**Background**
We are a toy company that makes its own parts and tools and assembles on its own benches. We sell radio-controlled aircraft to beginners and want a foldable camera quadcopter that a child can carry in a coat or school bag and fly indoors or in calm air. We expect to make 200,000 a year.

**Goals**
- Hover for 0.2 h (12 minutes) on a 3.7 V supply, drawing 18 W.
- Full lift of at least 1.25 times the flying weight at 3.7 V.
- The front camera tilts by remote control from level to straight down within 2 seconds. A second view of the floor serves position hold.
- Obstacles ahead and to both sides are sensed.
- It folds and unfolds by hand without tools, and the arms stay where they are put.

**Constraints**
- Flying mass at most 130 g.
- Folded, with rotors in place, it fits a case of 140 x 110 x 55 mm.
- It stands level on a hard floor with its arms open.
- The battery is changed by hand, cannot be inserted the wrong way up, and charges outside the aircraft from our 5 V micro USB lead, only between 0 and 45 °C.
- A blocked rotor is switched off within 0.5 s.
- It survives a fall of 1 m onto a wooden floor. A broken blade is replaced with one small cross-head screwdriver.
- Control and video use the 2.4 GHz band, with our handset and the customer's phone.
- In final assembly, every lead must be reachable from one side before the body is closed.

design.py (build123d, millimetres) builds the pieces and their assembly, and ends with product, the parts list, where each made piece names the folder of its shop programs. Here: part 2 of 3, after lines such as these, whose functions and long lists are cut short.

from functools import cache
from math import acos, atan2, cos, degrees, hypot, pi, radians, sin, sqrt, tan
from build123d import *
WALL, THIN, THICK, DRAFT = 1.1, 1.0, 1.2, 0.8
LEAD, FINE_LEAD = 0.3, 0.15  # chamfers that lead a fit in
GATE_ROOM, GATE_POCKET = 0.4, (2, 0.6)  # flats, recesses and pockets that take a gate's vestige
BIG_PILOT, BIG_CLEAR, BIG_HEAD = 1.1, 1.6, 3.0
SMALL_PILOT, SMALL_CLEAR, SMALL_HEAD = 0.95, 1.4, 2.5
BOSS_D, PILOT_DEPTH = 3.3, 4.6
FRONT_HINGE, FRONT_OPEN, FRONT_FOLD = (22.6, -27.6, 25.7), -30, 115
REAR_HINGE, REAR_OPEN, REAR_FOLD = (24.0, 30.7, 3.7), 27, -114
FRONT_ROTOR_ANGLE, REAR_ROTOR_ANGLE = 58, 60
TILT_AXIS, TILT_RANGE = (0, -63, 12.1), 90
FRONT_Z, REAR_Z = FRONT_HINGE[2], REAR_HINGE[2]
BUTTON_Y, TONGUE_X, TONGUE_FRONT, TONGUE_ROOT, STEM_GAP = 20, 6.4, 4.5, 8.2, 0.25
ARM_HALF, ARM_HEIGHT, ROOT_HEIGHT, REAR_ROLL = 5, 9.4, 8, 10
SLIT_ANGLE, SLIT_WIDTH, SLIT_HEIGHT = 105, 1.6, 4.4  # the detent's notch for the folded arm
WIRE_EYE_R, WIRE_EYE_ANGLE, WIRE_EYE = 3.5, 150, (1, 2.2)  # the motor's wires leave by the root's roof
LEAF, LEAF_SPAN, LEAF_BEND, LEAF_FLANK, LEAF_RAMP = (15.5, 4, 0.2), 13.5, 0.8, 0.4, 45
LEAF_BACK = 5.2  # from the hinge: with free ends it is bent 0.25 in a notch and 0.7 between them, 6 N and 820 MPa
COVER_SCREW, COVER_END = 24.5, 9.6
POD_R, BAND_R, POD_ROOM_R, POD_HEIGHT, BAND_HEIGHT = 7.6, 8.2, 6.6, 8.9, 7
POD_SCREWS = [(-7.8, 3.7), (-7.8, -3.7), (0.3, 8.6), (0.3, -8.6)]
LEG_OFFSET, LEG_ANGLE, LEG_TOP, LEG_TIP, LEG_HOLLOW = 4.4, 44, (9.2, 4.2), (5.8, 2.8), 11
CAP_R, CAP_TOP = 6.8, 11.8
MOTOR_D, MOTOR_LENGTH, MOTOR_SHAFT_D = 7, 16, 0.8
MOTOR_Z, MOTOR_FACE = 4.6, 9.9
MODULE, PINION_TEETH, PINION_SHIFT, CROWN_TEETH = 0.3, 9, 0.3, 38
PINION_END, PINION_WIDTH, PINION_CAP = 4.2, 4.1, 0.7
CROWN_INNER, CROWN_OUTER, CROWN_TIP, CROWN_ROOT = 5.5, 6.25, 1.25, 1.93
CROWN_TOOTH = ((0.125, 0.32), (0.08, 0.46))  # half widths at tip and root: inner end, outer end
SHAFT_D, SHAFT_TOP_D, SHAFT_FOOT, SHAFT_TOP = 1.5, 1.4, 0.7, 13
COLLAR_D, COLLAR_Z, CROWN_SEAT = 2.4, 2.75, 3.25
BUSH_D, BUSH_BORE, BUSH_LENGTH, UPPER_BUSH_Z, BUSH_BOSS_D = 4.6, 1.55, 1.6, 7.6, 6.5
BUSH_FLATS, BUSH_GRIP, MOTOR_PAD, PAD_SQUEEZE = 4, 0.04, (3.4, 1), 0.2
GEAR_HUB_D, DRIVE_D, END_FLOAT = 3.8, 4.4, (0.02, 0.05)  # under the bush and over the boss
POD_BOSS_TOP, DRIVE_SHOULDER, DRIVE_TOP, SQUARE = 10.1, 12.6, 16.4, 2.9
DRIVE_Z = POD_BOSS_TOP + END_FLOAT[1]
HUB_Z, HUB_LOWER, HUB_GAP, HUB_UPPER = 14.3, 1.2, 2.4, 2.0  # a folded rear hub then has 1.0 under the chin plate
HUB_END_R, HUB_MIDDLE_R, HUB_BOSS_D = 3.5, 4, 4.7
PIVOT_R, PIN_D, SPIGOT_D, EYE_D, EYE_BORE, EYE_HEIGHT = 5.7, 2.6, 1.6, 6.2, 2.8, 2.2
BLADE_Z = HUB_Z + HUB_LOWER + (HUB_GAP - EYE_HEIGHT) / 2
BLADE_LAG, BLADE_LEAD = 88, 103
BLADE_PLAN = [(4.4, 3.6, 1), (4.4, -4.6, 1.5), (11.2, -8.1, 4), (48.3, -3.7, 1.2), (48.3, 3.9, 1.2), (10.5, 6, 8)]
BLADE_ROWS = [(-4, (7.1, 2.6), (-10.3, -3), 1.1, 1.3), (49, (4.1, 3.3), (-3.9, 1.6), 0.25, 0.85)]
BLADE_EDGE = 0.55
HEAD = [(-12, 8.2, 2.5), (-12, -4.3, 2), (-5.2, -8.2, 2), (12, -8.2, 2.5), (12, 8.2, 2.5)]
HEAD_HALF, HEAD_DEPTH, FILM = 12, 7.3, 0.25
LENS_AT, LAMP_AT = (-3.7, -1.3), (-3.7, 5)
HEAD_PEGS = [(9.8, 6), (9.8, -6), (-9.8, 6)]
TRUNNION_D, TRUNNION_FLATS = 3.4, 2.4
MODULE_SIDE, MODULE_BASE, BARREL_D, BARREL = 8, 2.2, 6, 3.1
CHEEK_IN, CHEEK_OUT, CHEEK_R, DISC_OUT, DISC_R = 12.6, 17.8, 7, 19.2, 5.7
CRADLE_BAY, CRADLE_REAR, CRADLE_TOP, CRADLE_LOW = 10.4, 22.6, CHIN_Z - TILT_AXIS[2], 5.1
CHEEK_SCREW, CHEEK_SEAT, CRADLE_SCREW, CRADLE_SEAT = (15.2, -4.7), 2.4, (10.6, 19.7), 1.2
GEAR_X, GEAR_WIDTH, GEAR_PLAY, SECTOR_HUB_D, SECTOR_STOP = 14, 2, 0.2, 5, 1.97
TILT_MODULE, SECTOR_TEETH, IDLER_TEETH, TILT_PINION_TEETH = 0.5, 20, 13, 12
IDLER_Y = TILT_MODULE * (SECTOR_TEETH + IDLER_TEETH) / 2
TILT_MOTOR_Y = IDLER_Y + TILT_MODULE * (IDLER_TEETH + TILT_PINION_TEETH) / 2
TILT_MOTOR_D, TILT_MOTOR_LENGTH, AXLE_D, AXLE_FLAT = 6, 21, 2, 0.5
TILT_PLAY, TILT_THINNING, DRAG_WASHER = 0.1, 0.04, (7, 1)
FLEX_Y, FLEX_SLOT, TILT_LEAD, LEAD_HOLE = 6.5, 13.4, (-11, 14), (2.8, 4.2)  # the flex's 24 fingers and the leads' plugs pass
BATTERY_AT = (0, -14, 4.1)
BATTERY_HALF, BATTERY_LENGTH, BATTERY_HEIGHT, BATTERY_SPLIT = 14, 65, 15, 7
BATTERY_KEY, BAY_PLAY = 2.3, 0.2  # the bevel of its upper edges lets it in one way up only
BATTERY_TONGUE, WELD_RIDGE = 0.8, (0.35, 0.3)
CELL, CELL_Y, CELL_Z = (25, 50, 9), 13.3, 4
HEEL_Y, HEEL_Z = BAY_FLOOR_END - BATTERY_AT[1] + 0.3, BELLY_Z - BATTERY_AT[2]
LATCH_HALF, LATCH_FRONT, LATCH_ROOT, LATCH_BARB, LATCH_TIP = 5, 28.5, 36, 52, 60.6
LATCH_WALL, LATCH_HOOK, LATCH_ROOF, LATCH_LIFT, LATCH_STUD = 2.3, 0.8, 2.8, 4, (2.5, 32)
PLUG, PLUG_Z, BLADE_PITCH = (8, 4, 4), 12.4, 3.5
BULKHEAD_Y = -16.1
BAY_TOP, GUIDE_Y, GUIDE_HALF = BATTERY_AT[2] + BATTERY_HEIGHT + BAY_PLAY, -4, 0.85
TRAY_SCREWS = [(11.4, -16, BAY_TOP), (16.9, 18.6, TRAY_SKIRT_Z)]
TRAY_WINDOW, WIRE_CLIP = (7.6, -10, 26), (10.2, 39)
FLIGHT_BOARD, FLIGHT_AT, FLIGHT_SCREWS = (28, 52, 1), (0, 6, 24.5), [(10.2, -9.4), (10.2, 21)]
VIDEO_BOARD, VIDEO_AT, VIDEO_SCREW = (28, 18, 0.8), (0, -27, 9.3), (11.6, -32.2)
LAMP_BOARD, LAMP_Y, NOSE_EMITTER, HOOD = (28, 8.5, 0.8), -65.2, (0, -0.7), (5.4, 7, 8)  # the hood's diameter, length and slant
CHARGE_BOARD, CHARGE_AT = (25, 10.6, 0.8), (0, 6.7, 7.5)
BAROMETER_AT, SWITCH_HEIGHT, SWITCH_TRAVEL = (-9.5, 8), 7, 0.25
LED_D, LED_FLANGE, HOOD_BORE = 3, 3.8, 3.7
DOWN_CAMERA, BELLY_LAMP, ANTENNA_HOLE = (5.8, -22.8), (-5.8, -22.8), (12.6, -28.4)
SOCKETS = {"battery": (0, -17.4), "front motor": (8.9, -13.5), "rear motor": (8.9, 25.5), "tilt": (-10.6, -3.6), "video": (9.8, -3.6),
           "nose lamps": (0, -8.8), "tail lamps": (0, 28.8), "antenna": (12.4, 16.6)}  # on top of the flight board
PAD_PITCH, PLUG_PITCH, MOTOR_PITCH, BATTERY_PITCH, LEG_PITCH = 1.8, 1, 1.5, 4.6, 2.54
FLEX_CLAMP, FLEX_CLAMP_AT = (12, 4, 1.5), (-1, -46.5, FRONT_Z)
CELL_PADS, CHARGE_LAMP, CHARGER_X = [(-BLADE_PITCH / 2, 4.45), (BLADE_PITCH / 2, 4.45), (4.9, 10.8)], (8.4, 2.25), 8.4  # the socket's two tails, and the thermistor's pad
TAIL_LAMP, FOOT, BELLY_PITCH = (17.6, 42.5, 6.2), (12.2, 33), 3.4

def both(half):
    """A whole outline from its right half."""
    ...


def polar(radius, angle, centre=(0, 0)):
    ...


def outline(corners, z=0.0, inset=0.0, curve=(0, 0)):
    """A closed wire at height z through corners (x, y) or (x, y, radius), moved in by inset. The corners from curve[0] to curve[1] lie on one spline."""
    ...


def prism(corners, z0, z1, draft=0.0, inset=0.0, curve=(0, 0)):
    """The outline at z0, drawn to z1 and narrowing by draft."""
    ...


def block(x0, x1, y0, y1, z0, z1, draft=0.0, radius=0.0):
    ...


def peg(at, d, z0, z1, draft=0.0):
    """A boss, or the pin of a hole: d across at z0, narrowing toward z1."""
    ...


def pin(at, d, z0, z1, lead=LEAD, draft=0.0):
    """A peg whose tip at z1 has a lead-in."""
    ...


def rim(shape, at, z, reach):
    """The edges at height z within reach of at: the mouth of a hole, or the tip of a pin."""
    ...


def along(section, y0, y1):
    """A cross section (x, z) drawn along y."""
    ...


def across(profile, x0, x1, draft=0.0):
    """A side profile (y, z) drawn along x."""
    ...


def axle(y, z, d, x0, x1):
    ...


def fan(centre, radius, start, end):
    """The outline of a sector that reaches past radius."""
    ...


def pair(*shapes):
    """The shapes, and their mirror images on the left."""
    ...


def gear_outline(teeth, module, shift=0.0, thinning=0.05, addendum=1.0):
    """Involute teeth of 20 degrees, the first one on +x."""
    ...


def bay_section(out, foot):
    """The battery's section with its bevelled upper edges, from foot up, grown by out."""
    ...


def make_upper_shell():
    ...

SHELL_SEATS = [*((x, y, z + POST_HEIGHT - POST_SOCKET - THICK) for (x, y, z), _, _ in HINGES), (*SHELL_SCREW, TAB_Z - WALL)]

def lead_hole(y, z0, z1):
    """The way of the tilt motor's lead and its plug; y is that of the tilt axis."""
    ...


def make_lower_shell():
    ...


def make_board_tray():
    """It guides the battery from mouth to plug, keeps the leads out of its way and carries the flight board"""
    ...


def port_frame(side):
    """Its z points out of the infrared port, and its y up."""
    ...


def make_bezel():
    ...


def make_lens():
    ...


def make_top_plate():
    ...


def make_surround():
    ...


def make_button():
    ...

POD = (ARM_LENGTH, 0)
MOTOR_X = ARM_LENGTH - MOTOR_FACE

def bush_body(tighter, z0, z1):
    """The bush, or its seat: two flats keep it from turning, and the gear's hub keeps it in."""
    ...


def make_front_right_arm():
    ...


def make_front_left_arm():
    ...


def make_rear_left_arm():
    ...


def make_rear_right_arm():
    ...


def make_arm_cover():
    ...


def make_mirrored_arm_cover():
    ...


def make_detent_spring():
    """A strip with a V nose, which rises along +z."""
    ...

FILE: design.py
def leg(side, inset=0.0, length=FRONT_Z):
    """A front leg, six-sided and tapering, under the front of its pod."""
    sections = []
    for z in (THIN / 2 + 2 * inset, -length):
        wide, deep = (a + (b - a) * -z / FRONT_Z for a, b in zip(LEG_TOP, LEG_TIP))
        half = [(0.3 * wide, -deep / 2), (wide / 2, 0), (0.3 * wide, deep / 2)]
        sections.append(outline(both(half), z, inset))
    return Pos(*polar(LEG_OFFSET, side * LEG_ANGLE)) * Rot(0, 0, 90 + side * LEG_ANGLE) * Solid.make_loft(sections, ruled=True)


def leg_core(side):
    return leg(side, WALL, LEG_HOLLOW)


def pod_cover(side):
    """Its origin is on the rotor's axis. With a side, it carries a leg toward that side."""
    with BuildPart() as cover:
        with BuildSketch(Plane.XY.offset(THIN)):
            Circle(BAND_R)
            with Locations((0.05 - COVER_END, 0)):
                Rectangle(4, 2 * POD_SCREWS[0][1], align=(Align.MIN, Align.CENTER))
            with Locations(*POD_SCREWS):
                Circle(BOSS_D / 2 + 0.05)
                Circle(SMALL_CLEAR / 2, mode=Mode.SUBTRACT)
        extrude(amount=-THICK)
        add([peg((0, 0), BUSH_BOSS_D, THIN, THIN + BUSH_LENGTH), peg((0, 0), 4.2, 0, -1.5, 20)])
        # A spigot that enters the pod and lines up the two bushes
        add(pin((0, 0), 2 * POD_ROOM_R, THIN, THIN + 0.7) - peg((0, 0), 2 * POD_ROOM_R - 1.8, 0, 3))
        if side:
            add(leg(side))
            add(leg_core(side), mode=Mode.SUBTRACT)
        add([bush_body(BUSH_GRIP, THIN, 4), peg((0, 0), SHAFT_D + 1.1, SHAFT_FOOT - 0.6, 4)], mode=Mode.SUBTRACT)
        chamfer(rim(cover.part, (0, 0), THIN + BUSH_LENGTH, BUSH_D / 2 + 0.1), LEAD)
    return cover.part


def make_left_leg():
    return pod_cover(1)


def make_right_leg():
    return pod_cover(-1)


def make_pod_cover():
    return pod_cover(0)


def make_pod_cap():
    height, seat = CAP_TOP - POD_HEIGHT, POD_BOSS_TOP - POD_HEIGHT
    profile = [(5.7, 0), (CAP_R, 0), (CAP_R, 1.3), (5.9, 2.2), (5.3, 2.2), (5.1, 1.8), (4.5, 1.8), (4.3, 2.3), (3.6, height), (2.5, height),
               (2.5, seat + 0.1), (BUSH_BOSS_D / 2 + 0.1, seat + 0.1), (BUSH_BOSS_D / 2 + 0.1, 0.6 + LEAD), (BUSH_BOSS_D / 2 + 0.1 + LEAD, 0.6), (5.7, 0.6)]
    with BuildPart() as cap:
        with BuildSketch(Plane.XZ):
            Polygon(*profile, align=None)
        revolve(axis=Axis.Z)
    return cap.part


# Rotor drive. Pieces on the rotor's axis have the arm's underside as z = 0.

def make_motor():
    """716 coreless motor: front face at z = 0, shaft along +z."""
    with BuildPart() as motor:
        Cylinder(MOTOR_D / 2, MOTOR_LENGTH, align=(Align.CENTER, Align.CENTER, Align.MAX))
        chamfer(motor.edges().filter_by(GeomType.CIRCLE), 0.25)
        add([peg((0, 0), 5.6, -2, 1.2 - MOTOR_LENGTH), peg((0, 0), MOTOR_SHAFT_D + 0.04, 0, 0.5 - MOTOR_LENGTH)], mode=Mode.SUBTRACT)
        add(peg((0, 0), 1.4, 0, -0.3), mode=Mode.SUBTRACT)
    return motor.part


def make_motor_rotor():
    with BuildPart() as rotor:
        add([pin((0, 0), MOTOR_SHAFT_D, 0.6 - MOTOR_LENGTH, MOTOR_FACE - PINION_END - PINION_CAP, 0.1), peg((0, 0), 5.3, -2.1, 1.3 - MOTOR_LENGTH)])
    return rotor.part


def make_motor_pad():
    with BuildPart() as pad:
        Cylinder(MOTOR_PAD[0] / 2, MOTOR_PAD[1], align=(Align.CENTER, Align.CENTER, Align.MIN))
    return pad.part


def make_pinion():
    """It is pressed on until the shaft meets the end of its bore; the shaft's knurl bites into it."""
    with BuildPart() as pinion:
        extrude(gear_outline(PINION_TEETH, MODULE, PINION_SHIFT, 0.02, 0.95), PINION_WIDTH, dir=(0, 0, 1))
        add(peg((0, 0), MOTOR_SHAFT_D - 0.02, 0, PINION_WIDTH - PINION_CAP), mode=Mode.SUBTRACT)
        chamfer(rim(pinion.part, (0, 0), 0, MOTOR_SHAFT_D), FINE_LEAD)
    return pinion.part


def make_crown_gear():
    tip, root = MOTOR_Z + CROWN_TIP, MOTOR_Z + CROWN_ROOT
    ends = [Plane.YZ * outline([(-a, tip), (a, tip), (b, root), (b, root + 0.3), (-b, root + 0.3), (-b, root)], radius)
            for radius, (a, b) in zip((CROWN_INNER, CROWN_OUTER - 0.05), CROWN_TOOTH)]
    with BuildPart() as gear:
        add([peg((0, 0), 2 * CROWN_OUTER, root, root + 0.85), peg((0, 0), GEAR_HUB_D, UPPER_BUSH_Z - END_FLOAT[0], CROWN_SEAT)])
        with PolarLocations(0, CROWN_TEETH):
            add(Solid.make_loft(ends, ruled=True))
        with PolarLocations(3.5, 5):
            Cylinder(1.1, 20, mode=Mode.SUBTRACT)
        add(peg((0, 0), SHAFT_D - 0.02, 0, 10), mode=Mode.SUBTRACT)
        chamfer(rim(gear.part, (0, 0), CROWN_SEAT, SHAFT_D / 2), FINE_LEAD)
    return gear.part


SHAFT_PROFILE = [(0, SHAFT_FOOT), (SHAFT_D / 2 - 0.15, SHAFT_FOOT), (SHAFT_D / 2, SHAFT_FOOT + 0.25),
                 (SHAFT_D / 2, COLLAR_Z), (COLLAR_D / 2, COLLAR_Z), (COLLAR_D / 2, CROWN_SEAT), (SHAFT_D / 2, CROWN_SEAT), (SHAFT_D / 2, DRIVE_Z - 0.3),
                 (SHAFT_TOP_D / 2, DRIVE_Z - 0.1), (SHAFT_TOP_D / 2, SHAFT_TOP - 0.25), (SHAFT_TOP_D / 2 - 0.15, SHAFT_TOP), (0, SHAFT_TOP)]


def make_rotor_shaft():
    # The collar stops the crown gear and takes the lift. Knurled under the gear and under the square drive; the knurls are drawn plain
    with BuildPart() as shaft:
        with BuildSketch(Plane.XZ):
            Polygon(*SHAFT_PROFILE, align=None)
        revolve(axis=Axis.Z)
    return shaft.part


def make_bush():
    with BuildPart() as bush:
        add(bush_body(0, 0, BUSH_LENGTH))
        add(peg((0, 0), BUSH_BORE, 0, BUSH_LENGTH), mode=Mode.SUBTRACT)
    return bush.part


def square(play, z0, z1):
    half = SQUARE / 2 + play
    return block(-half, half, -half, half, z0, z1, radius=0.7)


def make_square_drive():
    """It is pressed down onto a shim on the pod's boss, which sets the rotor's float, while an anvil backs the shaft's foot."""
    with BuildPart() as drive:
        add([peg((0, 0), DRIVE_D, DRIVE_SHOULDER, DRIVE_Z), square(0, DRIVE_SHOULDER, DRIVE_TOP)])
        chamfer(drive.edges().group_by(Axis.Z)[-1], LEAD)
        add([peg((0, 0), SHAFT_TOP_D - 0.02, DRIVE_Z, SHAFT_TOP + 0.15), peg((0, 0), SMALL_PILOT, SHAFT_TOP, DRIVE_TOP)], mode=Mode.SUBTRACT)
        chamfer(rim(drive.part, (0, 0), DRIVE_Z, SHAFT_TOP_D), FINE_LEAD)
    return drive.part


# Rotors

HUB_TOP = HUB_Z + HUB_LOWER + HUB_GAP + HUB_UPPER
PIVOTS = [(PIVOT_R, 0), (-PIVOT_R, 0)]


def hub_plan():
    with BuildSketch() as plan:
        SlotCenterToCenter(2 * PIVOT_R, 2 * HUB_END_R)
        Circle(HUB_MIDDLE_R)
        fillet([v for v in plan.vertices() if 1 < abs(v.X) < 3 and abs(v.Y) > 3], 4)
    return plan.sketch


def make_lower_hub():
    top = HUB_Z + HUB_LOWER
    with BuildPart() as hub:
        extrude(Pos(0, 0, HUB_Z) * hub_plan(), HUB_LOWER)
        add(peg((0, 0), 5.4, HUB_Z, DRIVE_SHOULDER))
        add([pin(at, d, top, top + height, lead) for at in PIVOTS for d, height, lead in ((PIN_D, HUB_GAP, FINE_LEAD), (SPIGOT_D, HUB_GAP + 1.2, LEAD))])
        add(square(0.06, DRIVE_Z, top), mode=Mode.SUBTRACT)
    return hub.part


def make_upper_hub():
    under_side = HUB_TOP - HUB_UPPER
    with BuildPart() as hub:
        extrude(Pos(0, 0, under_side) * hub_plan(), HUB_UPPER)
        fillet(hub.edges().group_by(Axis.Z)[-1], 0.5)
        add(pin((0, 0), HUB_BOSS_D, under_side, DRIVE_TOP))
        add([peg(at, SPIGOT_D + 0.15, under_side, under_side + 1.4) for at in PIVOTS], mode=Mode.SUBTRACT)
        add([peg((0, 0), SMALL_HEAD + 0.3, HUB_TOP, DRIVE_TOP + 1.2), peg((0, 0), SMALL_CLEAR, DRIVE_TOP, HUB_TOP)], mode=Mode.SUBTRACT)
    return hub.part


def blade_arc(row, lift, swell):
    """Three points of a section's camber line, raised by lift at the edges and by swell in the middle."""
    x, (y0, z0), (y1, z1), camber, _ = row
    return (x, y0, z0 + lift), (x, (y0 + y1) / 2, (z0 + z1) / 2 + camber + swell), (x, y1, z1 + lift)


def blade(mirrored):
    """Its origin is under the pivot. As drawn it turns counter-clockwise."""
    sections = []
    for row in BLADE_ROWS:
        top, bottom = (blade_arc(row, way * BLADE_EDGE / 2, way * row[-1] / 2) for way in (1, -1))
        sections.append(Wire([Edge.make_three_point_arc(*top), Edge.make_line(top[2], bottom[2]), Edge.make_three_point_arc(*bottom[::-1]), Edge.make_line(bottom[0], top[0])]))
    with BuildPart() as body:
        add(Solid.make_loft(sections, ruled=True) & prism(BLADE_PLAN, -6, 6))
        with BuildSketch():
            Circle(EYE_D / 2)
            with Locations((3.1, 0)):
                SlotOverall(10.6, 5)
            with Locations((-EYE_D / 2, 0)):
                Rectangle(2 * GATE_ROOM, EYE_D, mode=Mode.SUBTRACT)
            Circle(EYE_BORE / 2, mode=Mode.SUBTRACT)
        extrude(amount=EYE_HEIGHT)
        if mirrored:
            mirror(about=Plane.XZ, mode=Mode.REPLACE)
    return body.part


def make_blade_a():
    return blade(mirrored=False)


def make_blade_b():
    return blade(mirrored=True)


# Camera head

def trunnions(way):
    """Each case carries half of both; the right one has a thrust collar, and flats for the sector gear."""
    gear_end = GEAR_X + GEAR_WIDTH
    right = axle(0, 0, SECTOR_HUB_D, HEAD_HALF - 0.8, CHEEK_IN - 0.03) + axle(0, 0, TRUNNION_D, HEAD_HALF, gear_end)
    rods = [right - block(GEAR_X, 20, -3, 3, way * TRUNNION_FLATS / 2, way * 3), Plane.YZ * pin((0, 0), TRUNNION_D, 0.8 - HEAD_HALF, -gear_end)]
    return [rod & block(-20, 20, -3, 3, 0, 3 * way) for rod in rods]


def make_camera_front():
    floor = HEAD_DEPTH - FILM - THICK
    with BuildPart() as case:
        add(prism(HEAD, 0, HEAD_DEPTH, DRAFT))
        chamfer(case.edges().group_by(Axis.Z)[-1], 0.4)
        add([prism(HEAD, 0, floor, DRAFT, THICK), prism(HEAD, HEAD_DEPTH - FILM, HEAD_DEPTH, 0, 1.05)], mode=Mode.SUBTRACT)
        add([*trunnions(1), *(peg(at, 3.2, 0, floor + 0.3, -0.6) for at in HEAD_PEGS)])
        add([peg(at, 1.3, 0, 2.2) for at in HEAD_PEGS], mode=Mode.SUBTRACT)
        add(peg(LENS_AT, BARREL_D + 2, floor + 0.3, floor - 1.5) - peg(LENS_AT, BARREL_D + 0.1, floor, 0))
        add([peg(LENS_AT, 3.6, 0, 9), peg(LAMP_AT, LED_D + 0.1, 0, 9)], mode=Mode.SUBTRACT)
    return case.part


def flex_slot():
    return block(-2 - FLEX_SLOT / 2, FLEX_SLOT / 2 - 2, -1, 2, -HEAD_DEPTH - 1, -3, radius=0.8)


def make_camera_rear():
    with BuildPart() as case:
        add(prism(HEAD, 0, -HEAD_DEPTH, DRAFT))
        fillet(case.edges().group_by(Axis.Z)[0], 1.8)
        with BuildPart(mode=Mode.SUBTRACT) as room:
            add(prism(HEAD, 0, THICK - HEAD_DEPTH, DRAFT, THICK))
            fillet(room.edges().group_by(Axis.Z)[0], 0.6)
        add([*trunnions(-1), *(peg(at, 3.2, 0, 0.9 - HEAD_DEPTH, -0.6) for at in HEAD_PEGS), *(pin(at, 1.15, 0, 1.8) for at in HEAD_PEGS)])
        add(flex_slot(), mode=Mode.SUBTRACT)
    return case.part


def make_camera_face():
    with BuildPart() as film:
        add(prism(HEAD, 0, FILM, 0, 1.15))
        with BuildSketch():
            with Locations(LENS_AT):
                Circle(1.85)
            with Locations((LAMP_AT[0], LAMP_AT[1] + 2)):
                SlotCenterToCenter(4, LED_D + 0.2, rotation=90)
        extrude(amount=FILM, mode=Mode.SUBTRACT)
    return film.part


def make_drag_washer():
    """Foam, squeezed by a third between the head and the left cheek: about 3 mN m of drag, so that the head doesn't rattle in its gears' play"""
    with BuildPart() as washer:
        with BuildSketch():
            Circle(DRAG_WASHER[0] / 2)
            Circle(TRUNNION_D / 2, mode=Mode.SUBTRACT)
        extrude(amount=DRAG_WASHER[1])
    return washer.part


def make_camera_module():
    """Sensor and lens on a flex: the back at z = 0."""
    half = MODULE_SIDE / 2
    with BuildPart() as module:
        add([block(-half, half, -half, half, 0, MODULE_BASE, radius=0.5), peg((0, 0), BARREL_D, MODULE_BASE, MODULE_BASE + BARREL)])
        add(peg((0, 0), 2.6, MODULE_BASE + BARREL, MODULE_BASE + BARREL - 0.5, 50), mode=Mode.SUBTRACT)
    return module.part


# Cradle: the tilt axis at the origin, split through the axles

def cradle_half(way, height):
    """The upper (1) or lower (-1) half: two cheeks, their hollow rails and the motor's box."""
    gear_in, gear_out, motor_end = GEAR_X - GEAR_PLAY, GEAR_X + GEAR_WIDTH + GEAR_PLAY, CHEEK_IN - TILT_MOTOR_LENGTH
    z = lambda h: way * h
    with BuildPart() as half:
        add(axle(0, 0, 2 * CHEEK_R, -20, 20))
        add(block(-20, 20, -1.2, CRADLE_REAR, 0, z(height), DRAFT))
        add(block(-CHEEK_OUT, CHEEK_OUT, -10, CRADLE_REAR + 1, 0, z(20), DRAFT), mode=Mode.INTERSECT)
        add(axle(0, 0, 2 * DISC_R, -25, 25) & block(-DISC_OUT, DISC_OUT, -10, 10, 0, z(10), DRAFT))
        add(cradle_bay(way, height), mode=Mode.SUBTRACT)
        add(block(-CHEEK_IN, CHEEK_IN, CRADLE_BAY + THICK, CRADLE_REAR - THICK, 0, z(height - THICK), DRAFT), mode=Mode.SUBTRACT)
        # Gear pockets, whose front wall stops the sector at both ends of the tilt
        add(pair(block(gear_in, gear_out, 0, CRADLE_REAR - THICK - 0.1, 0, z(height - THICK), 0.55),
                 axle(0, 0, 2 * (CHEEK_R - THICK), 0, 20) & block(gear_in + 0.03, gear_out - 0.03, -SECTOR_STOP, 8, 0, z(9), 0.55),
                 axle(0, 0, SECTOR_HUB_D + 0.4, gear_in + 0.08, gear_out - 0.08)), mode=Mode.SUBTRACT)
        # Recesses in which the gates of sector and pinion turn
        add([axle(y, 0, SECTOR_HUB_D + 0.2, GEAR_X, gear_out + GATE_ROOM) for y in (0, TILT_MOTOR_Y)], mode=Mode.SUBTRACT)
        # Saddles of the gear motor, and half bearings
        add([block(x - THICK / 2, x + THICK / 2, CRADLE_BAY + 0.5, TILT_MOTOR_Y + 3.6, 0, z(height - 0.5), -0.55) for x in (motor_end + 2, 7)])
        add(block(motor_end - THICK, motor_end, CRADLE_BAY + 0.5, TILT_MOTOR_Y + 2, z(1.8), z(height - 0.5), -0.55))
        add([axle(TILT_MOTOR_Y, 0, TILT_MOTOR_D, motor_end, CHEEK_IN), axle(TILT_MOTOR_Y, 0, AXLE_D + 0.4, CHEEK_IN - 1, GEAR_X),
             axle(IDLER_Y, 0, AXLE_D + TILT_PLAY, CHEEK_IN - 1, gear_out + 0.8), axle(0, 0, TRUNNION_D + TILT_PLAY, -GEAR_X, GEAR_X),
             axle(0, 0, TRUNNION_D + TILT_PLAY, -GEAR_X, -gear_out)], mode=Mode.SUBTRACT)
    return half.part


def cradle_bay(way, height):
    """The room in which the head swings; the upper half has a roof over it."""
    return block(-CHEEK_IN, CHEEK_IN, -12, CRADLE_BAY, 0, way * (height - THICK if way > 0 else 12), 0.55)


def cheek_wells(wider=0.0):
    return pair(peg(CHEEK_SCREW, SMALL_HEAD + wider, CHEEK_SEAT - wider / 2, CRADLE_TOP, -0.6))


def make_cradle():
    with BuildPart() as cradle:
        add(cradle_half(1, CRADLE_TOP))
        add([*cheek_wells(), *pair(peg(CHEEK_SCREW, SMALL_CLEAR, 0, 3), peg(CRADLE_SCREW, BOSS_D + 0.2, CRADLE_TOP - 2, CRADLE_TOP), peg((8, 3), 2, CRADLE_TOP - 2, CRADLE_TOP))], mode=Mode.SUBTRACT)
        add(block(-FLEX_SLOT / 2, FLEX_SLOT / 2, FLEX_Y - 1.5, FLEX_Y + 3, CRADLE_TOP - 2, CRADLE_TOP, radius=1), mode=Mode.SUBTRACT)
        add(lead_hole(0, 0, CRADLE_TOP), mode=Mode.SUBTRACT)
    return cradle.part


def cradle_wells(wider=0.0):
    return pair(peg(CRADLE_SCREW, BIG_HEAD + wider, -CRADLE_SEAT + wider / 2, -CRADLE_LOW - 1, -0.6))


def make_cradle_cover():
    with BuildPart() as cover:
        add(cradle_half(-1, CRADLE_LOW))
        add(pair(peg(CRADLE_SCREW, 4.8, 0, 0.5 - CRADLE_LOW, -0.6) - axle(TILT_MOTOR_Y, 0, TILT_MOTOR_D, -20, 20)))
        add([*cradle_wells(), *pair(peg(CRADLE_SCREW, BIG_CLEAR, 0, -3), peg(CHEEK_SCREW, SMALL_PILOT, 0, -3.3))], mode=Mode.SUBTRACT)
    return cover.part


def make_sector_gear():
    """Its teeth run from one ahead of +x back through the head's tilt."""
    step = 360 / SECTOR_TEETH
    with BuildPart() as gear:
        extrude(gear_outline(SECTOR_TEETH, TILT_MODULE, thinning=TILT_THINNING, addendum=0.9), GEAR_WIDTH, dir=(0, 0, 1))
        add(prism(fan((0, 0), 8, 1.45 * step, -TILT_RANGE - 1.45 * step), -1, 4), mode=Mode.INTERSECT)
        add(peg((0, 0), SECTOR_HUB_D, 0, GEAR_WIDTH))
        add(peg((0, 0), TRUNNION_D - 0.02, 0, 4) & block(0.01 - TRUNNION_FLATS / 2, TRUNNION_FLATS / 2 - 0.01, -3, 3, 0, 4), mode=Mode.SUBTRACT)
        chamfer(rim(gear.part, (0, 0), 0, TRUNNION_D / 2), FINE_LEAD)
    return gear.part


def make_idler():
    with BuildPart() as gear:
        extrude(gear_outline(IDLER_TEETH, TILT_MODULE, thinning=TILT_THINNING, addendum=0.9), GEAR_WIDTH, dir=(0, 0, 1))
        add([pin((0, 0), AXLE_D, 1, end, FINE_LEAD) for end in (-1.1, GEAR_WIDTH + 0.9)])
    return gear.part


def d_shaft(tighter, z0, z1):
    """The gear motor's 2 mm shaft with its flat."""
    return peg((0, 0), AXLE_D - tighter, z0, z1) & block(-3, 3, -3, AXLE_FLAT - tighter / 2, z0, z1)


def make_tilt_pinion():
    with BuildPart() as gear:
        extrude(gear_outline(TILT_PINION_TEETH, TILT_MODULE, thinning=TILT_THINNING, addendum=0.9), GEAR_WIDTH, dir=(0, 0, 1))
        add(d_shaft(0.02, 0, GEAR_WIDTH), mode=Mode.SUBTRACT)
        chamfer(rim(gear.part, (0, 0), 0, AXLE_D / 2), LEAD)
    return gear.part


def make_tilt_motor():
    """6 mm planetary gear motor: front face at z = 0."""
    with BuildPart() as motor:
        add(peg((0, 0), TILT_MOTOR_D, 0, -TILT_MOTOR_LENGTH))
        add(peg((0, 0), AXLE_D + 0.05, 0, -3), mode=Mode.SUBTRACT)
    return motor.part


def make_tilt_motor_shaft():
    with BuildPart() as shaft:
        add([peg((0, 0), AXLE_D, -2.95, 0.6), d_shaft(0, 0.6, GEAR_X + GEAR_WIDTH - CHEEK_IN)])
    return shaft.part


# Battery

BATTERY_PLAN = [(-BATTERY_HALF, 0, 1.5), (BATTERY_HALF, 0, 1.5), (BATTERY_HALF, BATTERY_LENGTH, 2), (-BATTERY_HALF, BATTERY_LENGTH, 2)]
SOCKET_Z = CHARGE_AT[2] + CHARGE_BOARD[2]


def battery_half(z, inset=0.0):
    """From the split to the floor, the heel or the lid at z."""
    with BuildPart() as half:
        add(prism(BATTERY_PLAN, BATTERY_SPLIT, z + (inset if z < BATTERY_SPLIT else -inset), DRAFT, inset))
        if z < 0 and not inset:
            fillet(half.edges().group_by(Axis.Z)[0], 1.2)
        elif not inset:
            chamfer(half.edges().group_by(Axis.Z)[0 if z < BATTERY_SPLIT else -1], 0.7)
        if z > BATTERY_SPLIT:
            add(Pos(0, 0, -BATTERY_AT[2]) * along(bay_section(-inset, 0), -1, BATTERY_LENGTH + 1) + block(-20, 20, -1, 70, 0, z - BATTERY_KEY - inset - 0.5), mode=Mode.INTERSECT)
    return half.part


def battery_tub(inset=0.0):
    """The lower half, with the heel that lies flush with the belly behind the bay's floor."""
    ahead = block(-20, 20, -1, HEEL_Y + inset, -5, 10)
    return (battery_half(0, inset) & ahead) + (battery_half(HEEL_Z, inset) - ahead)


def battery_step(play):
    """The tongue on the case that locates the lid and is welded into it."""
    return prism(BATTERY_PLAN, BATTERY_SPLIT, BATTERY_SPLIT + BATTERY_TONGUE, 0, THICK / 2 + 0.05 - play)


def weld_ridge():
    """The energy director in the lid's step, drawn as moulded: the weld melts it into the case's tongue"""
    (width, height), foot = WELD_RIDGE, BATTERY_SPLIT + BATTERY_TONGUE
    middle, slope = 0.75 * THICK + 0.025, degrees(atan2(width / 2 - 0.02, height))
    return prism(BATTERY_PLAN, foot, foot - height, slope, middle - width / 2) - prism(BATTERY_PLAN, foot, foot - height, -slope, middle + width / 2)


def latch_recess(wider=0.0):
    """The latch lies outside the case's closed floor; the recess's roof stops it short of the cell."""
    half = LATCH_HALF + 0.4 + wider
    return [block(-half, half, LATCH_FRONT - 0.2 - GATE_ROOM - wider, LATCH_ROOT + 1, -2, LATCH_WALL + wider, DRAFT),
            block(-half, half, LATCH_ROOT - 0.1 - wider, LATCH_TIP + 0.4 + wider, -2, LATCH_ROOF + wider, DRAFT)]


def make_battery_case():
    with BuildPart() as case:
        add(battery_tub() - battery_tub(THICK))
        add(battery_step(0) - prism(BATTERY_PLAN, BATTERY_SPLIT, BATTERY_HEIGHT, 0, THICK))
        add([room & battery_tub(THICK / 2) for room in latch_recess(THIN)])
        add(latch_recess(), mode=Mode.SUBTRACT)
        add(pair(pin(LATCH_STUD, 1.6, LATCH_WALL, 0.1)))
        add(peg((0, BATTERY_LENGTH - 2.4), 1.6, HEEL_Z - 0.1, HEEL_Z + 0.2, 30), mode=Mode.SUBTRACT)
        # Ledges under the cell and the charging board, and posts that keep the two apart
        add(pair(block(8.5, 9.5, CELL_Y + 1, HEEL_Y + 1, 0.5, CELL_Z), block(9.4, 10.6, 2.5, CELL_Y - 0.5, 0.5, CHARGE_AT[2], 0.55),
                 block(8.8, 11.2, CHARGE_AT[1] + CHARGE_BOARD[1] / 2, CELL_Y - 0.1, 0.5, SOCKET_Z, 0.55)))
    return case.part

def make_battery_latch():
    """A tapering tongue with a barb and a ribbed pad. It lets go at 5 N; the pad has then sunk 1.8, and the thumb draws the battery by the heel's edge behind it."""
    knee, pad = HEEL_Y + 0.1, HEEL_Z + 0.6
    profile = [(LATCH_FRONT, 0), (LATCH_BARB - 2.6, 0), (LATCH_BARB - 0.5, -LATCH_HOOK), (LATCH_BARB, -LATCH_HOOK), (LATCH_BARB, 0), (knee, 0), (knee + 0.3, pad),
               (LATCH_TIP, pad), (LATCH_TIP, pad + THIN), (knee, WALL), (LATCH_ROOT, LATCH_WALL), (LATCH_FRONT, LATCH_WALL)]
    with BuildPart() as latch:
        add(across(profile, -LATCH_HALF, LATCH_HALF))
        add([block(0.5 - LATCH_HALF, LATCH_HALF - 0.5, y, y + 1.1, pad, HEEL_Z, 15) for y in (knee + 0.7, knee + 2.8)])
        add(pair(peg(LATCH_STUD, 1.7, 0, LATCH_WALL)), mode=Mode.SUBTRACT)
    return latch.part


def battery_ports():
    """Notches in the lid's rim for the plug's blades and the micro USB lead."""
    y = CHARGE_AT[1]
    return [block(-PLUG[0] / 2 - 0.1, PLUG[0] / 2 + 0.1, -2, THICK + 0.3, BATTERY_SPLIT - 1, SOCKET_Z + PLUG[2] + 0.1, DRAFT),
            block(-BATTERY_HALF - 2, THICK + 0.3 - BATTERY_HALF, y - 4.1, y + 4.1, BATTERY_SPLIT - 1, SOCKET_Z + 3, DRAFT)]


def make_battery_lid():
    with BuildPart() as lid:
        add(battery_half(BATTERY_HEIGHT) - battery_half(BATTERY_HEIGHT, THICK))
        # A rib and a peg hold the board down; vents over the charger, and a window over its lamp
        add(block(11.5, 13.4, CHARGE_AT[1] - 0.5, CHARGE_AT[1] + 0.5, SOCKET_Z + 0.1, BATTERY_HEIGHT, -DRAFT) & battery_half(BATTERY_HEIGHT, THICK / 2))
        add(peg((-5.2, 2.9), 1.6, SOCKET_Z + 0.1, BATTERY_HEIGHT - 0.5, -DRAFT))
        add(battery_step(0.05), mode=Mode.SUBTRACT)
        add(weld_ridge())
        add([*battery_ports(), peg(CHARGE_LAMP, 1.4, SOCKET_Z + 2, BATTERY_HEIGHT)], mode=Mode.SUBTRACT)
        add([block(CHARGER_X - 3, CHARGER_X + 1.8, y - 0.5, y + 0.5, SOCKET_Z + 2, BATTERY_HEIGHT, radius=0.4) for y in (CHARGE_AT[1] + k * 2.2 for k in (-1, 0, 1))], mode=Mode.SUBTRACT)
    return lid.part


def make_cell():
    with BuildPart() as cell:
        Box(*CELL, align=(Align.CENTER, Align.MIN, Align.MIN))
        fillet(cell.edges().filter_by(Axis.Y), 2)
    return cell.part


def make_cell_pad():
    """The lid squeezes it by a third."""
    with BuildPart() as pad:
        add(block(-9, 9, 8, CELL[1] - 8, 0, 1.5 * (BATTERY_HEIGHT - THICK - CELL_Z - CELL[2]), radius=1))
    return pad.part


def plug_blades(play, y0, y1, flare=0.0):
    """The blades, or their slots, from y0 to y1, narrowing by flare."""
    x, half = BLADE_PITCH / 2, 0.25 + play
    return pair(Plane.XZ * block(x - half, x + half, 1 - play, PLUG[2] - 1 + play, -y0, -y1, flare))


def make_battery_plug():
    """Its waist sits in the bulkhead's notch: y = 0 is the bulkhead's front."""
    half = PLUG[0] / 2
    with BuildPart() as plug:
        add([block(-half, half, -1.6, 0, 0, PLUG[2]), block(0.8 - half, half - 0.8, 0, 1.2, 0.8, PLUG[2]), block(-half, half, 1.2, 2, 0, PLUG[2])])
        add([*plug_blades(0, 2, 5.9), *plug_blades(0, 5.9, 6.5, 15)])
    return plug.part


def make_battery_socket():
    """Its funnels find the blades from 0.7 aside."""
    with BuildPart() as socket:
        add(block(-PLUG[0] / 2, PLUG[0] / 2, 0.2, 5.8, 0, PLUG[2]))
        add([*plug_blades(0.03, 0, 5), *plug_blades(0.63, 0.2, 1.2, 32)], mode=Mode.SUBTRACT)
    return socket.part


# Boards and electric parts

def board(size, holes=()):
    with BuildPart() as laminate:
        with BuildSketch():
            RectangleRounded(size[0], size[1], 1)
            for at, d in holes:
                with Locations(at):
                    Circle(d / 2, mode=Mode.SUBTRACT)
        extrude(amount=size[2])
    return laminate.part


FLIGHT_HOLES = [(a * x, y - FLIGHT_AT[1]) for x, y in FLIGHT_SCREWS for a in (-1, 1)]
VIDEO_HOLES = [(a * VIDEO_SCREW[0], VIDEO_SCREW[1] - VIDEO_AT[1]) for a in (-1, 1)]


def make_flight_board():
    return board(FLIGHT_BOARD, [(at, BIG_CLEAR) for at in FLIGHT_HOLES])


def make_video_board():
    return board(VIDEO_BOARD, [(at, SMALL_CLEAR) for at in VIDEO_HOLES])


def make_lamp_board():
    return board(LAMP_BOARD)


def make_charge_board():
    return board(CHARGE_BOARD)


def make_switch():
    with BuildPart() as switch:
        add(block(-3, 3, -3, 3, 0, 3.5))
        add(peg((0, 0), 3.6, 2, 4), mode=Mode.SUBTRACT)
    return switch.part


def make_switch_plunger():
    with BuildPart() as plunger:
        add(peg((0, 0), 3.5, 2 + SWITCH_TRAVEL, SWITCH_HEIGHT))
    return plunger.part


def make_barometer():
    with BuildPart() as chip:
        add(block(-1, 1, -1.25, 1.25, 0, 1))
    return chip.part


def make_barometer_foam():
    """An arch of open-cell foam that stands over the chip on two glued feet, so that the chip's port stays open."""
    with BuildPart() as foam:
        add(block(-3.5, 3.5, 0, 4, 0, 4) - block(-1.3, 1.3, -1, 1, 0, 4))
    return foam.part


def make_flex_clamp():
    """Self-adhesive foam over the camera's flex and lamp wires: it takes their pull when the head tilts."""
    with BuildPart() as pad:
        with BuildSketch():
            RectangleRounded(*FLEX_CLAMP[:2], 0.5)
        extrude(amount=FLEX_CLAMP[2])
    return pad.part


def led(d, length, dome):
    """A leaded lamp with its legs cropped: the flange on z = 0."""
    with BuildPart() as lamp:
        add(peg((0, 0), d, 0, length))
        fillet(lamp.edges().group_by(Axis.Z)[-1], dome)
        add(peg((0, 0), d + LED_FLANGE - LED_D, 0, 1))
    return lamp.part


def make_flat_led():
    return led(LED_D, 3.85, 0.3)


def make_round_led():
    return led(LED_D, 5.2, 1.4)


def make_emitter_hood():
    """A black tube from the lamp board to the lens, which squeezes its slanting end: what the lens throws back stays inside, away from the receiver"""
    d, length, slant = HOOD
    with BuildPart() as hood:
        with BuildSketch():
            Circle(d / 2)
            Circle(HOOD_BORE / 2, mode=Mode.SUBTRACT)
        extrude(amount=length + 1)
        split(bisect_by=Plane((0, 0, length), z_dir=(0, sin(radians(slant)), cos(radians(slant)))), keep=Keep.BOTTOM)
    return hood.part


def make_belly_lamp():
    """Straw-hat lamp, standing on its legs under the video board."""
    legs = VIDEO_AT[2] - REAR_Z - 1
    with BuildPart() as lamp:
        add(led(4.8, 3.2, 1.6))
        add([block(-0.25, 0.25, y - 0.25, y + 0.25, 0, -legs) for y in (-LEG_PITCH / 2, LEG_PITCH / 2)])
    return lamp.part


def tapping_screw(d, length):
    """Pan head with a cross recess; the head bears on z = 0."""
    with BuildPart() as screw:
        with BuildSketch(Plane.XZ):
            Polygon((0, -length), (0.1 * d, -length), (d / 2, 0.8 * d - length), (d / 2, 0), (0.95 * d, 0), (0.95 * d, 0.48 * d), (0.65 * d, 0.83 * d), (0, 0.83 * d), align=None)
        revolve(axis=Axis.Z)
        add([block(-a * d, a * d, -b * d, b * d, 0.4 * d, d) for a, b in ((0.5, 0.11), (0.11, 0.5))], mode=Mode.SUBTRACT)
    return screw.part


# Where the pieces stand

STATIONS = [("front left", -1, False), ("front right", 1, False), ("rear left", -1, True), ("rear right", 1, True)]
FLIP = Rot(180, 0, 0)


def arm_place(side, rear):
    (x, y, z), angle = (REAR_HINGE, REAR_OPEN) if rear else (FRONT_HINGE, FRONT_OPEN)
    return Pos(side * x, y, z) * Rot(0, 0, angle if side > 0 else 180 - angle)


ARMS = [arm_place(side, rear) for _, side, rear in STATIONS]
FOLDS = [side * (REAR_FOLD if rear else FRONT_FOLD) for _, side, rear in STATIONS]
SPINS = [side if rear else -side for _, side, rear in STATIONS]  # 1: counter-clockwise from above
LEAVES = [place * Rot(0, 0, fold + SLIT_ANGLE * fold / abs(fold)) * Pos(LEAF_BACK, 0, LEAF[1] / 2) * Plane((0, 0, 0), (0, 1, 0), (-1, 0, 0)).location for place, fold in zip(ARMS, FOLDS)]
PODS = [place * Pos(*POD) for place in ARMS]
MOTORS = [place * Pos(MOTOR_X, 0, MOTOR_Z) * Rot(0, 90, 0) for place in ARMS]
ROTORS = [Pos(pod.position) * Rot(0, 0, side * (-REAR_ROTOR_ANGLE if rear else FRONT_ROTOR_ANGLE)) for pod, (_, side, rear) in zip(PODS, STATIONS)]
BLADES = [[rotor * Rot(0, 0, turn) * Pos(PIVOT_R, 0, BLADE_Z) for turn in (0, 180)] for rotor in ROTORS]
CRADLE = Pos(TILT_AXIS)
CAMERA = CRADLE * Rot(90, 0, 0)
BATTERY = Pos(BATTERY_AT)
FLIGHT_TOP = FLIGHT_AT[2] + FLIGHT_BOARD[2]
LAMP_PLACE = Pos(0, LAMP_Y, FRONT_Z + LAMP_BOARD[1] / 2) * Rot(90, 0, 0)
NOSE_LAMP = LAMP_PLACE * Pos(*NOSE_EMITTER, LAMP_BOARD[2])
PORT_LAMPS = [port_frame(side).location * Pos(0, 0, -4.2) for side in (-1, 1)]
TAIL_LAMPS = [Pos(side * TAIL_LAMP[0], TAIL_LAMP[1], TAIL_LAMP[2] + 1) * FLIP for side in (-1, 1)]
HEAD_LAMP = CAMERA * Pos(*LAMP_AT, HEAD_DEPTH - 3.9)
HEAD_MODULE = CAMERA * Pos(*LENS_AT, HEAD_DEPTH - FILM - THICK - BARREL - MODULE_BASE)


def tilt_place(y, x=GEAR_X, turn=0):
    return CRADLE * Plane.YZ.location * Pos(y, 0, x) * Rot(0, 0, turn)


def spot(place, *point):
    return [round(v, 3) for v in (place * Pos(*point)).position]


def heading(place, *way):
    return [round(v, 5) for v in (place * Pos(*way)).position - place.position]


def copies(name, *numbers):
    return [f"{name}-{n}" for n in numbers]


def cable(d, colour, *runs):
    """Each run is a body and the points that the cable passes on it."""
    points = [(body, Vector(p)) for body, *run in runs for p in run]
    ways = [(b[1] - a[1]).normalized() for a, b in zip(points, points[1:])]
    turns = [ways[0], *((a + b).normalized() for a, b in zip(ways, ways[1:])), ways[-1]]
    return {"d": d, "finish": f"{colour} plastic", "through": [[body, [round(v, 2) for v in p], [round(v, 3) for v in way]] for (body, p), way in zip(points, turns)]}


def ribbon(d, colours, way, ends, *runs):
    """One core of each colour, side by side along way. At both ends they fan out to the steps between their terminals."""
    points = [(body, Vector(p)) for body, *run in runs for p in run]
    steps = [Vector(ends[0]), *[Vector(way) * (d + 0.05)] * (len(points) - 2), Vector(ends[1])]
    return [cable(d, colour, *((body, p + step * (k - (len(colours) - 1) / 2)) for (body, p), step in zip(points, steps))) for k, colour in enumerate(colours)]


def socket_run(name, dx=0.0):
    """The last two points of a lead that comes down onto the flight board."""
    x, y = SOCKETS[name]
    return (x + dx, y, FLIGHT_TOP + 5.5), (x + dx, y, FLIGHT_TOP)


def motor_leads(k):
    """Two wires along the arm and up through the eye in its root, which turns inside the body; from there they hang in a free loop to their socket at the board's edge."""
    (name, side, rear), way, leads = STATIONS[k], FOLDS[k] / abs(FOLDS[k]), []
    end, (x, y) = MOTOR_X - MOTOR_LENGTH, SOCKETS["rear motor" if rear else "front motor"]
    for colour, step in zip(("white", "black") if SPINS[k] > 0 else ("blue", "red"), (-1, 1)):
        low, high, eye, pole = 2.4 + 0.45 * step, 5.5 + 0.45 * step, WIRE_EYE_ANGLE - 7.5 * step, x + step * MOTOR_PITCH / 2
        inside = [(end, 2.2, low + 1.2), (end - 3.5, 1.8, low), (end - 6.5, 1.8, low), (COVER_SCREW, 2.8, high - 1), (8, 3, high), (0, 3.2, high),
                  (*polar(3.3, eye - 25), high + 0.3), (*polar(WIRE_EYE_R, eye), ROOT_HEIGHT - 0.6), (*polar(WIRE_EYE_R, eye), ROOT_HEIGHT + 1.2)]
        clip = BAY_TOP + THIN + 1 + 0.45 * step
        loop = ([(18.6, 30.6 + 0.5 * step, 18), (16.2, 34.5, clip + 0.6), (WIRE_CLIP[0] + 2.5, WIRE_CLIP[1], clip), (*WIRE_CLIP, clip), (pole - 2.4, WIRE_CLIP[1] - 0.4, 24), (pole, y + 9, FLIGHT_TOP + 1)] if rear
                else [(17, -27.5 + 0.5 * step, 38.4), (12.5, -31 + 0.5 * step, 35.5), (pole + 1, -30, 29.5), (pole, y - 9, FLIGHT_TOP + 1)])
        socket = [(pole, y + (1.5 if rear else -1.5), FLIGHT_TOP + 1), (pole, y, FLIGHT_TOP)]
        leads.append(cable(0.8, colour, (f"{name} arm", *(spot(ARMS[k], x, way * y, z) for x, y, z in inside)), ("frame", *((side * x, y, z) for x, y, z in loop + socket))))
    return leads


if __name__ == "__main__":
    big_screw, small_screw, long_screw = tapping_screw(1.4, 5), tapping_screw(1.2, 4), tapping_screw(1.2, 5)
    plain_cover, mirrored_cover, rear_cover, pod_cap, bush = make_arm_cover(), make_mirrored_arm_cover(), make_pod_cover(), make_pod_cap(), make_bush()
    motor, motor_rotor, pinion, crown_gear = make_motor(), make_motor_rotor(), make_pinion(), make_crown_gear()
    rotor_shaft, square_drive, lower_hub, upper_hub = make_rotor_shaft(), make_square_drive(), make_lower_hub(), make_upper_hub()
    blade_a, blade_b, flat_led, round_led, camera_module = make_blade_a(), make_blade_b(), make_flat_led(), make_round_led(), make_camera_module()
    detent_spring, motor_pad = make_detent_spring(), make_motor_pad()
    assembly = Compound(children=[
        Pos(0, 0, 0) * make_lower_shell(),  # Lower shell-1
        Pos(0, 0, 0) * make_upper_shell(),  # Upper shell-1
        Pos(0, 0, 0) * make_bezel(),  # Bezel-1
        Pos(0, 0, 0) * make_lens(),  # Nose lens-1
        Pos(0, 0, 0) * make_top_plate(),  # Top plate-1
        Pos(0, 0, 0) * make_surround(),  # Button surround-1
        Pos(0, 0, 0) * make_button(),  # Power button-1
        *[Pos(side * x, y, z) * FLIP * big_screw for x, y, z in SHELL_SEATS for side in (-1, 1)],  # Shell screw
        ARMS[0] * make_front_left_arm(),  # Front left arm-1
        ARMS[1] * make_front_right_arm(),  # Front right arm-1
        ARMS[2] * make_rear_left_arm(),  # Rear left arm-1
        ARMS[3] * make_rear_right_arm(),  # Rear right arm-1
        *[place * detent_spring for place in LEAVES],  # Detent spring
        *[place * plain_cover for place in (ARMS[1], ARMS[2])],  # Arm cover
        *[place * mirrored_cover for place in (ARMS[0], ARMS[3])],  # Mirrored arm cover
        *[place * Pos(COVER_SCREW, 0, 1.3) * FLIP * small_screw for place in ARMS],  # Cover screw
        PODS[0] * make_left_leg(),  # Left leg-1
        PODS[1] * make_right_leg(),  # Right leg-1
        *[place * rear_cover for place in PODS[2:]],  # Pod cover
        *[place * Pos(*at, THIN - THICK) * FLIP * small_screw for place in PODS for at in POD_SCREWS],  # Pod screw
        *[place * Pos(0, 0, POD_HEIGHT) * pod_cap for place in PODS],  # Pod cap
        *[place * Pos(0, 0, z) * bush for place in PODS for z in (THIN, UPPER_BUSH_Z)],  # Bush
        *[place * motor for place in MOTORS],  # Motor
        *[place * Pos(0, 0, -MOTOR_LENGTH - MOTOR_PAD[1]) * motor_pad for place in MOTORS],  # Motor pad
        *[place * motor_rotor for place in MOTORS],  # Motor rotor
        *[place * Pos(0, 0, MOTOR_FACE - PINION_END - PINION_WIDTH) * pinion for place in MOTORS],  # Pinion
        *[place * crown_gear for place in PODS],  # Crown gear
        *[place * rotor_shaft for place in PODS],  # Rotor shaft
        *[place * square_drive for place in ROTORS],  # Square drive
        *[place * lower_hub for place in ROTORS],  # Lower hub
        *[place * upper_hub for place in ROTORS],  # Upper hub
        *[place * Pos(0, 0, DRIVE_TOP + 1.2) * small_screw for place in ROTORS],  # Hub screw
        *[place * blade_a for place in BLADES[0] + BLADES[3]],  # Blade A
        *[place * blade_b for place in BLADES[1] + BLADES[2]],  # Blade B
        CRADLE * make_cradle(),  # Cradle-1
        CRADLE * make_cradle_cover(),  # Cradle cover-1
        *[CRADLE * Pos(side * CHEEK_SCREW[0], CHEEK_SCREW[1], CHEEK_SEAT) * long_screw for side in (-1, 1)],  # Cheek screw
        *[CRADLE * Pos(side * CRADLE_SCREW[0], CRADLE_SCREW[1], -CRADLE_SEAT) * FLIP * big_screw for side in (-1, 1)],  # Cradle screw
        CAMERA * make_camera_front(),  # Camera front-1
        CAMERA * make_camera_rear(),  # Camera rear-1
        CAMERA * Pos(0, 0, HEAD_DEPTH - FILM) * make_camera_face(),  # Camera face-1
        HEAD_MODULE * camera_module,  # Camera module-1
        Pos(*DOWN_CAMERA, VIDEO_AT[2]) * FLIP * camera_module,  # Camera module-2
        HEAD_LAMP * flat_led,  # Head lamp-1
        tilt_place(0, -HEAD_HALF - DRAG_WASHER[1]) * make_drag_washer(),  # Drag washer-1
        tilt_place(0) * make_sector_gear(),  # Sector gear-1
        tilt_place(IDLER_Y) * make_idler(),  # Idler-1
        tilt_place(TILT_MOTOR_Y, turn=180 / TILT_PINION_TEETH) * make_tilt_pinion(),  # Tilt pinion-1
        tilt_place(TILT_MOTOR_Y, CHEEK_IN) * make_tilt_motor(),  # Tilt motor-1
        tilt_place(TILT_MOTOR_Y, CHEEK_IN, 180 / TILT_PINION_TEETH) * make_tilt_motor_shaft(),  # Tilt motor shaft-1
        BATTERY * make_battery_case(),  # Battery case-1
        BATTERY * make_battery_latch(),  # Battery latch-1
        BATTERY * make_battery_lid(),  # Battery lid-1
        BATTERY * Pos(0, CELL_Y, CELL_Z) * make_cell(),  # Cell-1
        BATTERY * Pos(0, CELL_Y, CELL_Z + CELL[2]) * make_cell_pad(),  # Cell pad-1
        BATTERY * Pos(CHARGE_AT) * make_charge_board(),  # Charging board-1
        BATTERY * Pos(0, 0, SOCKET_Z) * make_battery_socket(),  # Battery socket-1
        Pos(0, BULKHEAD_Y, PLUG_Z) * make_battery_plug(),  # Battery plug-1
        Pos(0, 0, 0) * make_board_tray(),  # Board tray-1
        *[Pos(side * x, y, z + THIN) * big_screw for x, y, z in TRAY_SCREWS for side in (-1, 1)],  # Tray screw
        Pos(FLIGHT_AT) * make_flight_board(),  # Flight board-1
        *[Pos(FLIGHT_AT) * Pos(*at, FLIGHT_BOARD[2]) * big_screw for at in FLIGHT_HOLES],  # Board screw
        Pos(0, BUTTON_Y, FLIGHT_TOP) * make_switch(),  # Power switch-1
        Pos(0, BUTTON_Y, FLIGHT_TOP) * make_switch_plunger(),  # Switch plunger-1
        Pos(*BAROMETER_AT, FLIGHT_TOP) * make_barometer(),  # Barometer-1
        Pos(*BAROMETER_AT, FLIGHT_TOP) * Plane.YZ.offset(-2).location * make_barometer_foam(),  # Barometer foam-1
        Pos(FLEX_CLAMP_AT) * make_flex_clamp(),  # Flex clamp-1
        Pos(VIDEO_AT) * make_video_board(),  # Video board-1
        *[Pos(VIDEO_AT) * Pos(*at, VIDEO_BOARD[2]) * small_screw for at in VIDEO_HOLES],  # Video screw
        Pos(*BELLY_LAMP, REAR_Z + 1) * FLIP * make_belly_lamp(),  # Belly lamp-1
        LAMP_PLACE * make_lamp_board(),  # Lamp board-1
        *[place * flat_led for place in (*PORT_LAMPS, NOSE_LAMP)],  # Infrared emitter
        NOSE_LAMP * make_emitter_hood(),  # Emitter hood-1
        *[place * round_led for place in TAIL_LAMPS],  # Tail lamp
    ])

    GREY, BLACK, WHITE, DARK = "#b4b5b7 plastic", "#1d1d1f plastic", "#f4f4f0 plastic", "#55565a plastic"
    made = {
        "Lower shell": ("ABS", GREY), "Upper shell": ("ABS", GREY), "Bezel": ("ABS", GREY), "Nose lens": ("PC", "#1aa7ee plastic"),
        "Top plate": ("PC", "#3a3b40 plastic"), "Button surround": ("PC", WHITE), "Power button": ("ABS", GREY),
        "Front left arm": ("ABS", GREY), "Front right arm": ("ABS", GREY), "Rear left arm": ("ABS", GREY), "Rear right arm": ("ABS", GREY),
        "Arm cover": ("ABS", GREY), "Mirrored arm cover": ("ABS", GREY), "Left leg": ("ABS", GREY), "Right leg": ("ABS", GREY), "Pod cover": ("ABS", GREY), "Pod cap": ("ABS", "chrome"),
        "Bush": ("sintered bronze", "bronze"), "Pinion": ("acetal (POM)", WHITE), "Crown gear": ("acetal (POM)", WHITE),
        "Rotor shaft": ("stainless steel 304", "stainless steel"), "Square drive": ("acetal (POM)", BLACK),
        "Lower hub": ("ABS", "#434447 plastic"), "Upper hub": ("ABS", "#434447 plastic"), "Blade A": ("PP", DARK), "Blade B": ("PP", DARK),
        "Cradle": ("ABS", BLACK), "Cradle cover": ("ABS", BLACK), "Camera front": ("ABS", BLACK), "Camera rear": ("ABS", BLACK), "Camera face": ("PET", "#2a2a2c plastic"),
        "Sector gear": ("acetal (POM)", WHITE), "Idler": ("PA6", WHITE), "Tilt pinion": ("acetal (POM)", WHITE),
        "Board tray": ("ABS", BLACK), "Drag washer": ("foam", "black foam"), "Emitter hood": ("silicone", "black rubber"),
        "Battery case": ("ABS", GREY), "Battery lid": ("ABS", GREY), "Battery latch": ("ABS", GREY), "Cell pad": ("foam", "black foam"), "Barometer foam": ("foam", "black foam"),
        "Flex clamp": ("foam", "black foam"), "Motor pad": ("rubber EPDM", "black rubber"), "Detent spring": ("stainless spring steel 301", "stainless steel"),
        "Flight board": ("FR4", "green"), "Video board": ("FR4", "green"), "Lamp board": ("FR4", "white"), "Charging board": ("FR4", "green"),
    }
    MOTOR = "coreless DC motor 716 with knurled shaft, 3.7 V 2 A, 17000 rpm/V, 0.47 ohm"
    GEAR_MOTOR = "planetary gear motor 6 x 21, 700:1, 3 V 0.1 A, 40 rpm"
    SWITCH = "tact switch 6 x 6 x 7, 2.6 N, 12 V 50 mA"
    bought = {
        **{name: {"bought": "TAPPING 1.4x5"} for name in ("Shell screw", "Cradle screw", "Tray screw", "Board screw")},
        **{name: {"bought": "TAPPING 1.2x4"} for name in ("Cover screw", "Pod screw", "Hub screw", "Video screw")},
        "Cheek screw": {"bought": "TAPPING 1.2x5"},
        "Motor": {"bought": MOTOR, "material": "steel", "finish": "nickel", "grams": 2.3},
        "Motor rotor": {"bought": MOTOR, "material": "copper", "finish": "steel", "grams": 0.5},
        "Tilt motor": {"bought": GEAR_MOTOR, "material": "steel", "finish": "nickel", "grams": 1.2},
        "Tilt motor shaft": {"bought": GEAR_MOTOR, "material": "acetal (POM)", "finish": WHITE, "grams": 0.05},
        "Camera module": {"bought": "JPEG camera module OV2640 8 x 8 with lens and 24-way flex, 2.8 V and 1.2 V supply, 3.3 V signals, 0.14 W", "material": "plastic", "finish": "#6b6648 plastic", "grams": 0.4},
        "Head lamp": {"bought": "white LED 3 mm flat top, 3 V 20 mA", "material": "epoxy", "finish": WHITE, "grams": 0.06},
        "Belly lamp": {"bought": "white LED 4.8 mm straw hat, 3 V 20 mA", "material": "epoxy", "finish": WHITE, "grams": 0.15},
        "Tail lamp": {"bought": "blue LED 3 mm, 3 V 20 mA", "material": "epoxy", "finish": "#2f6df0 plastic", "grams": 0.06},
        "Infrared emitter": {"bought": "infrared LED 940 nm 3 mm flat top with black sides and base, 1.3 V 50 mA", "material": "epoxy", "finish": "#14142a plastic", "grams": 0.06},
        "Cell": {"bought": "lithium polymer cell 902548, 3.7 V 1000 mAh 25C, 50 long with its 15 A protection circuit and thermistor", "material": "aluminium laminate", "finish": "aluminium", "grams": 21},
        "Battery plug": {"bought": "two-blade battery plug, 3.5 mm pitch, 15 A", "material": "PA6", "finish": BLACK, "grams": 0.3},
        "Battery socket": {"bought": "two-blade battery socket with funnel mouths, 3.5 mm pitch, 15 A", "material": "PA6", "finish": BLACK, "grams": 0.3},
        "Power switch": {"bought": SWITCH, "material": "plastic", "finish": "steel", "grams": 0.2},
        "Switch plunger": {"bought": SWITCH, "material": "plastic", "finish": BLACK, "grams": 0.05},
        "Barometer": {"bought": "barometer chip BMP280, 3 V 1 mA", "material": "ceramic", "finish": "steel", "grams": 0.01},
    }

    UP, DOWN, AHEAD, ASTERN, RIGHT, LEFT = [0, 0, 1], [0, 0, -1], [0, -1, 0], [0, 1, 0], [1, 0, 0], [-1, 0, 0]
    TWIN, PRESSED = ("red", "black"), round(degrees((STEM_GAP + SWITCH_TRAVEL) / (BUTTON_Y - TONGUE_ROOT)), 1)
    put = lambda names, way=None, travel=15: {"put": [names] if isinstance(names, str) else names, **({"from": way, "travel": travel} if way else {})}
    blade_names = [copies("Blade A", 1, 2), copies("Blade B", 1, 2), copies("Blade B", 3, 4), copies("Blade A", 3, 4)]
    bodies, joins, joints, stops, couples, drives, arm_steps, rotor_steps = {"frame": ["Lower shell-1"]}, [], [], [], [], [], [], []

    # For stowing, each hub turns across its arm and both blades swing toward the hinge.
    stowed = []
    for k, (name, side, rear) in enumerate(STATIONS):
        across_arm = (ARMS[k].orientation.Z + 90 + 14 * FOLDS[k] / abs(FOLDS[k]) - ROTORS[k].orientation.Z + 180) % 360 - 180
        stowed.append({f"{name} rotor": round(across_arm), f"{name} blade 1": BLADE_LAG, f"{name} blade 2": -BLADE_LAG})
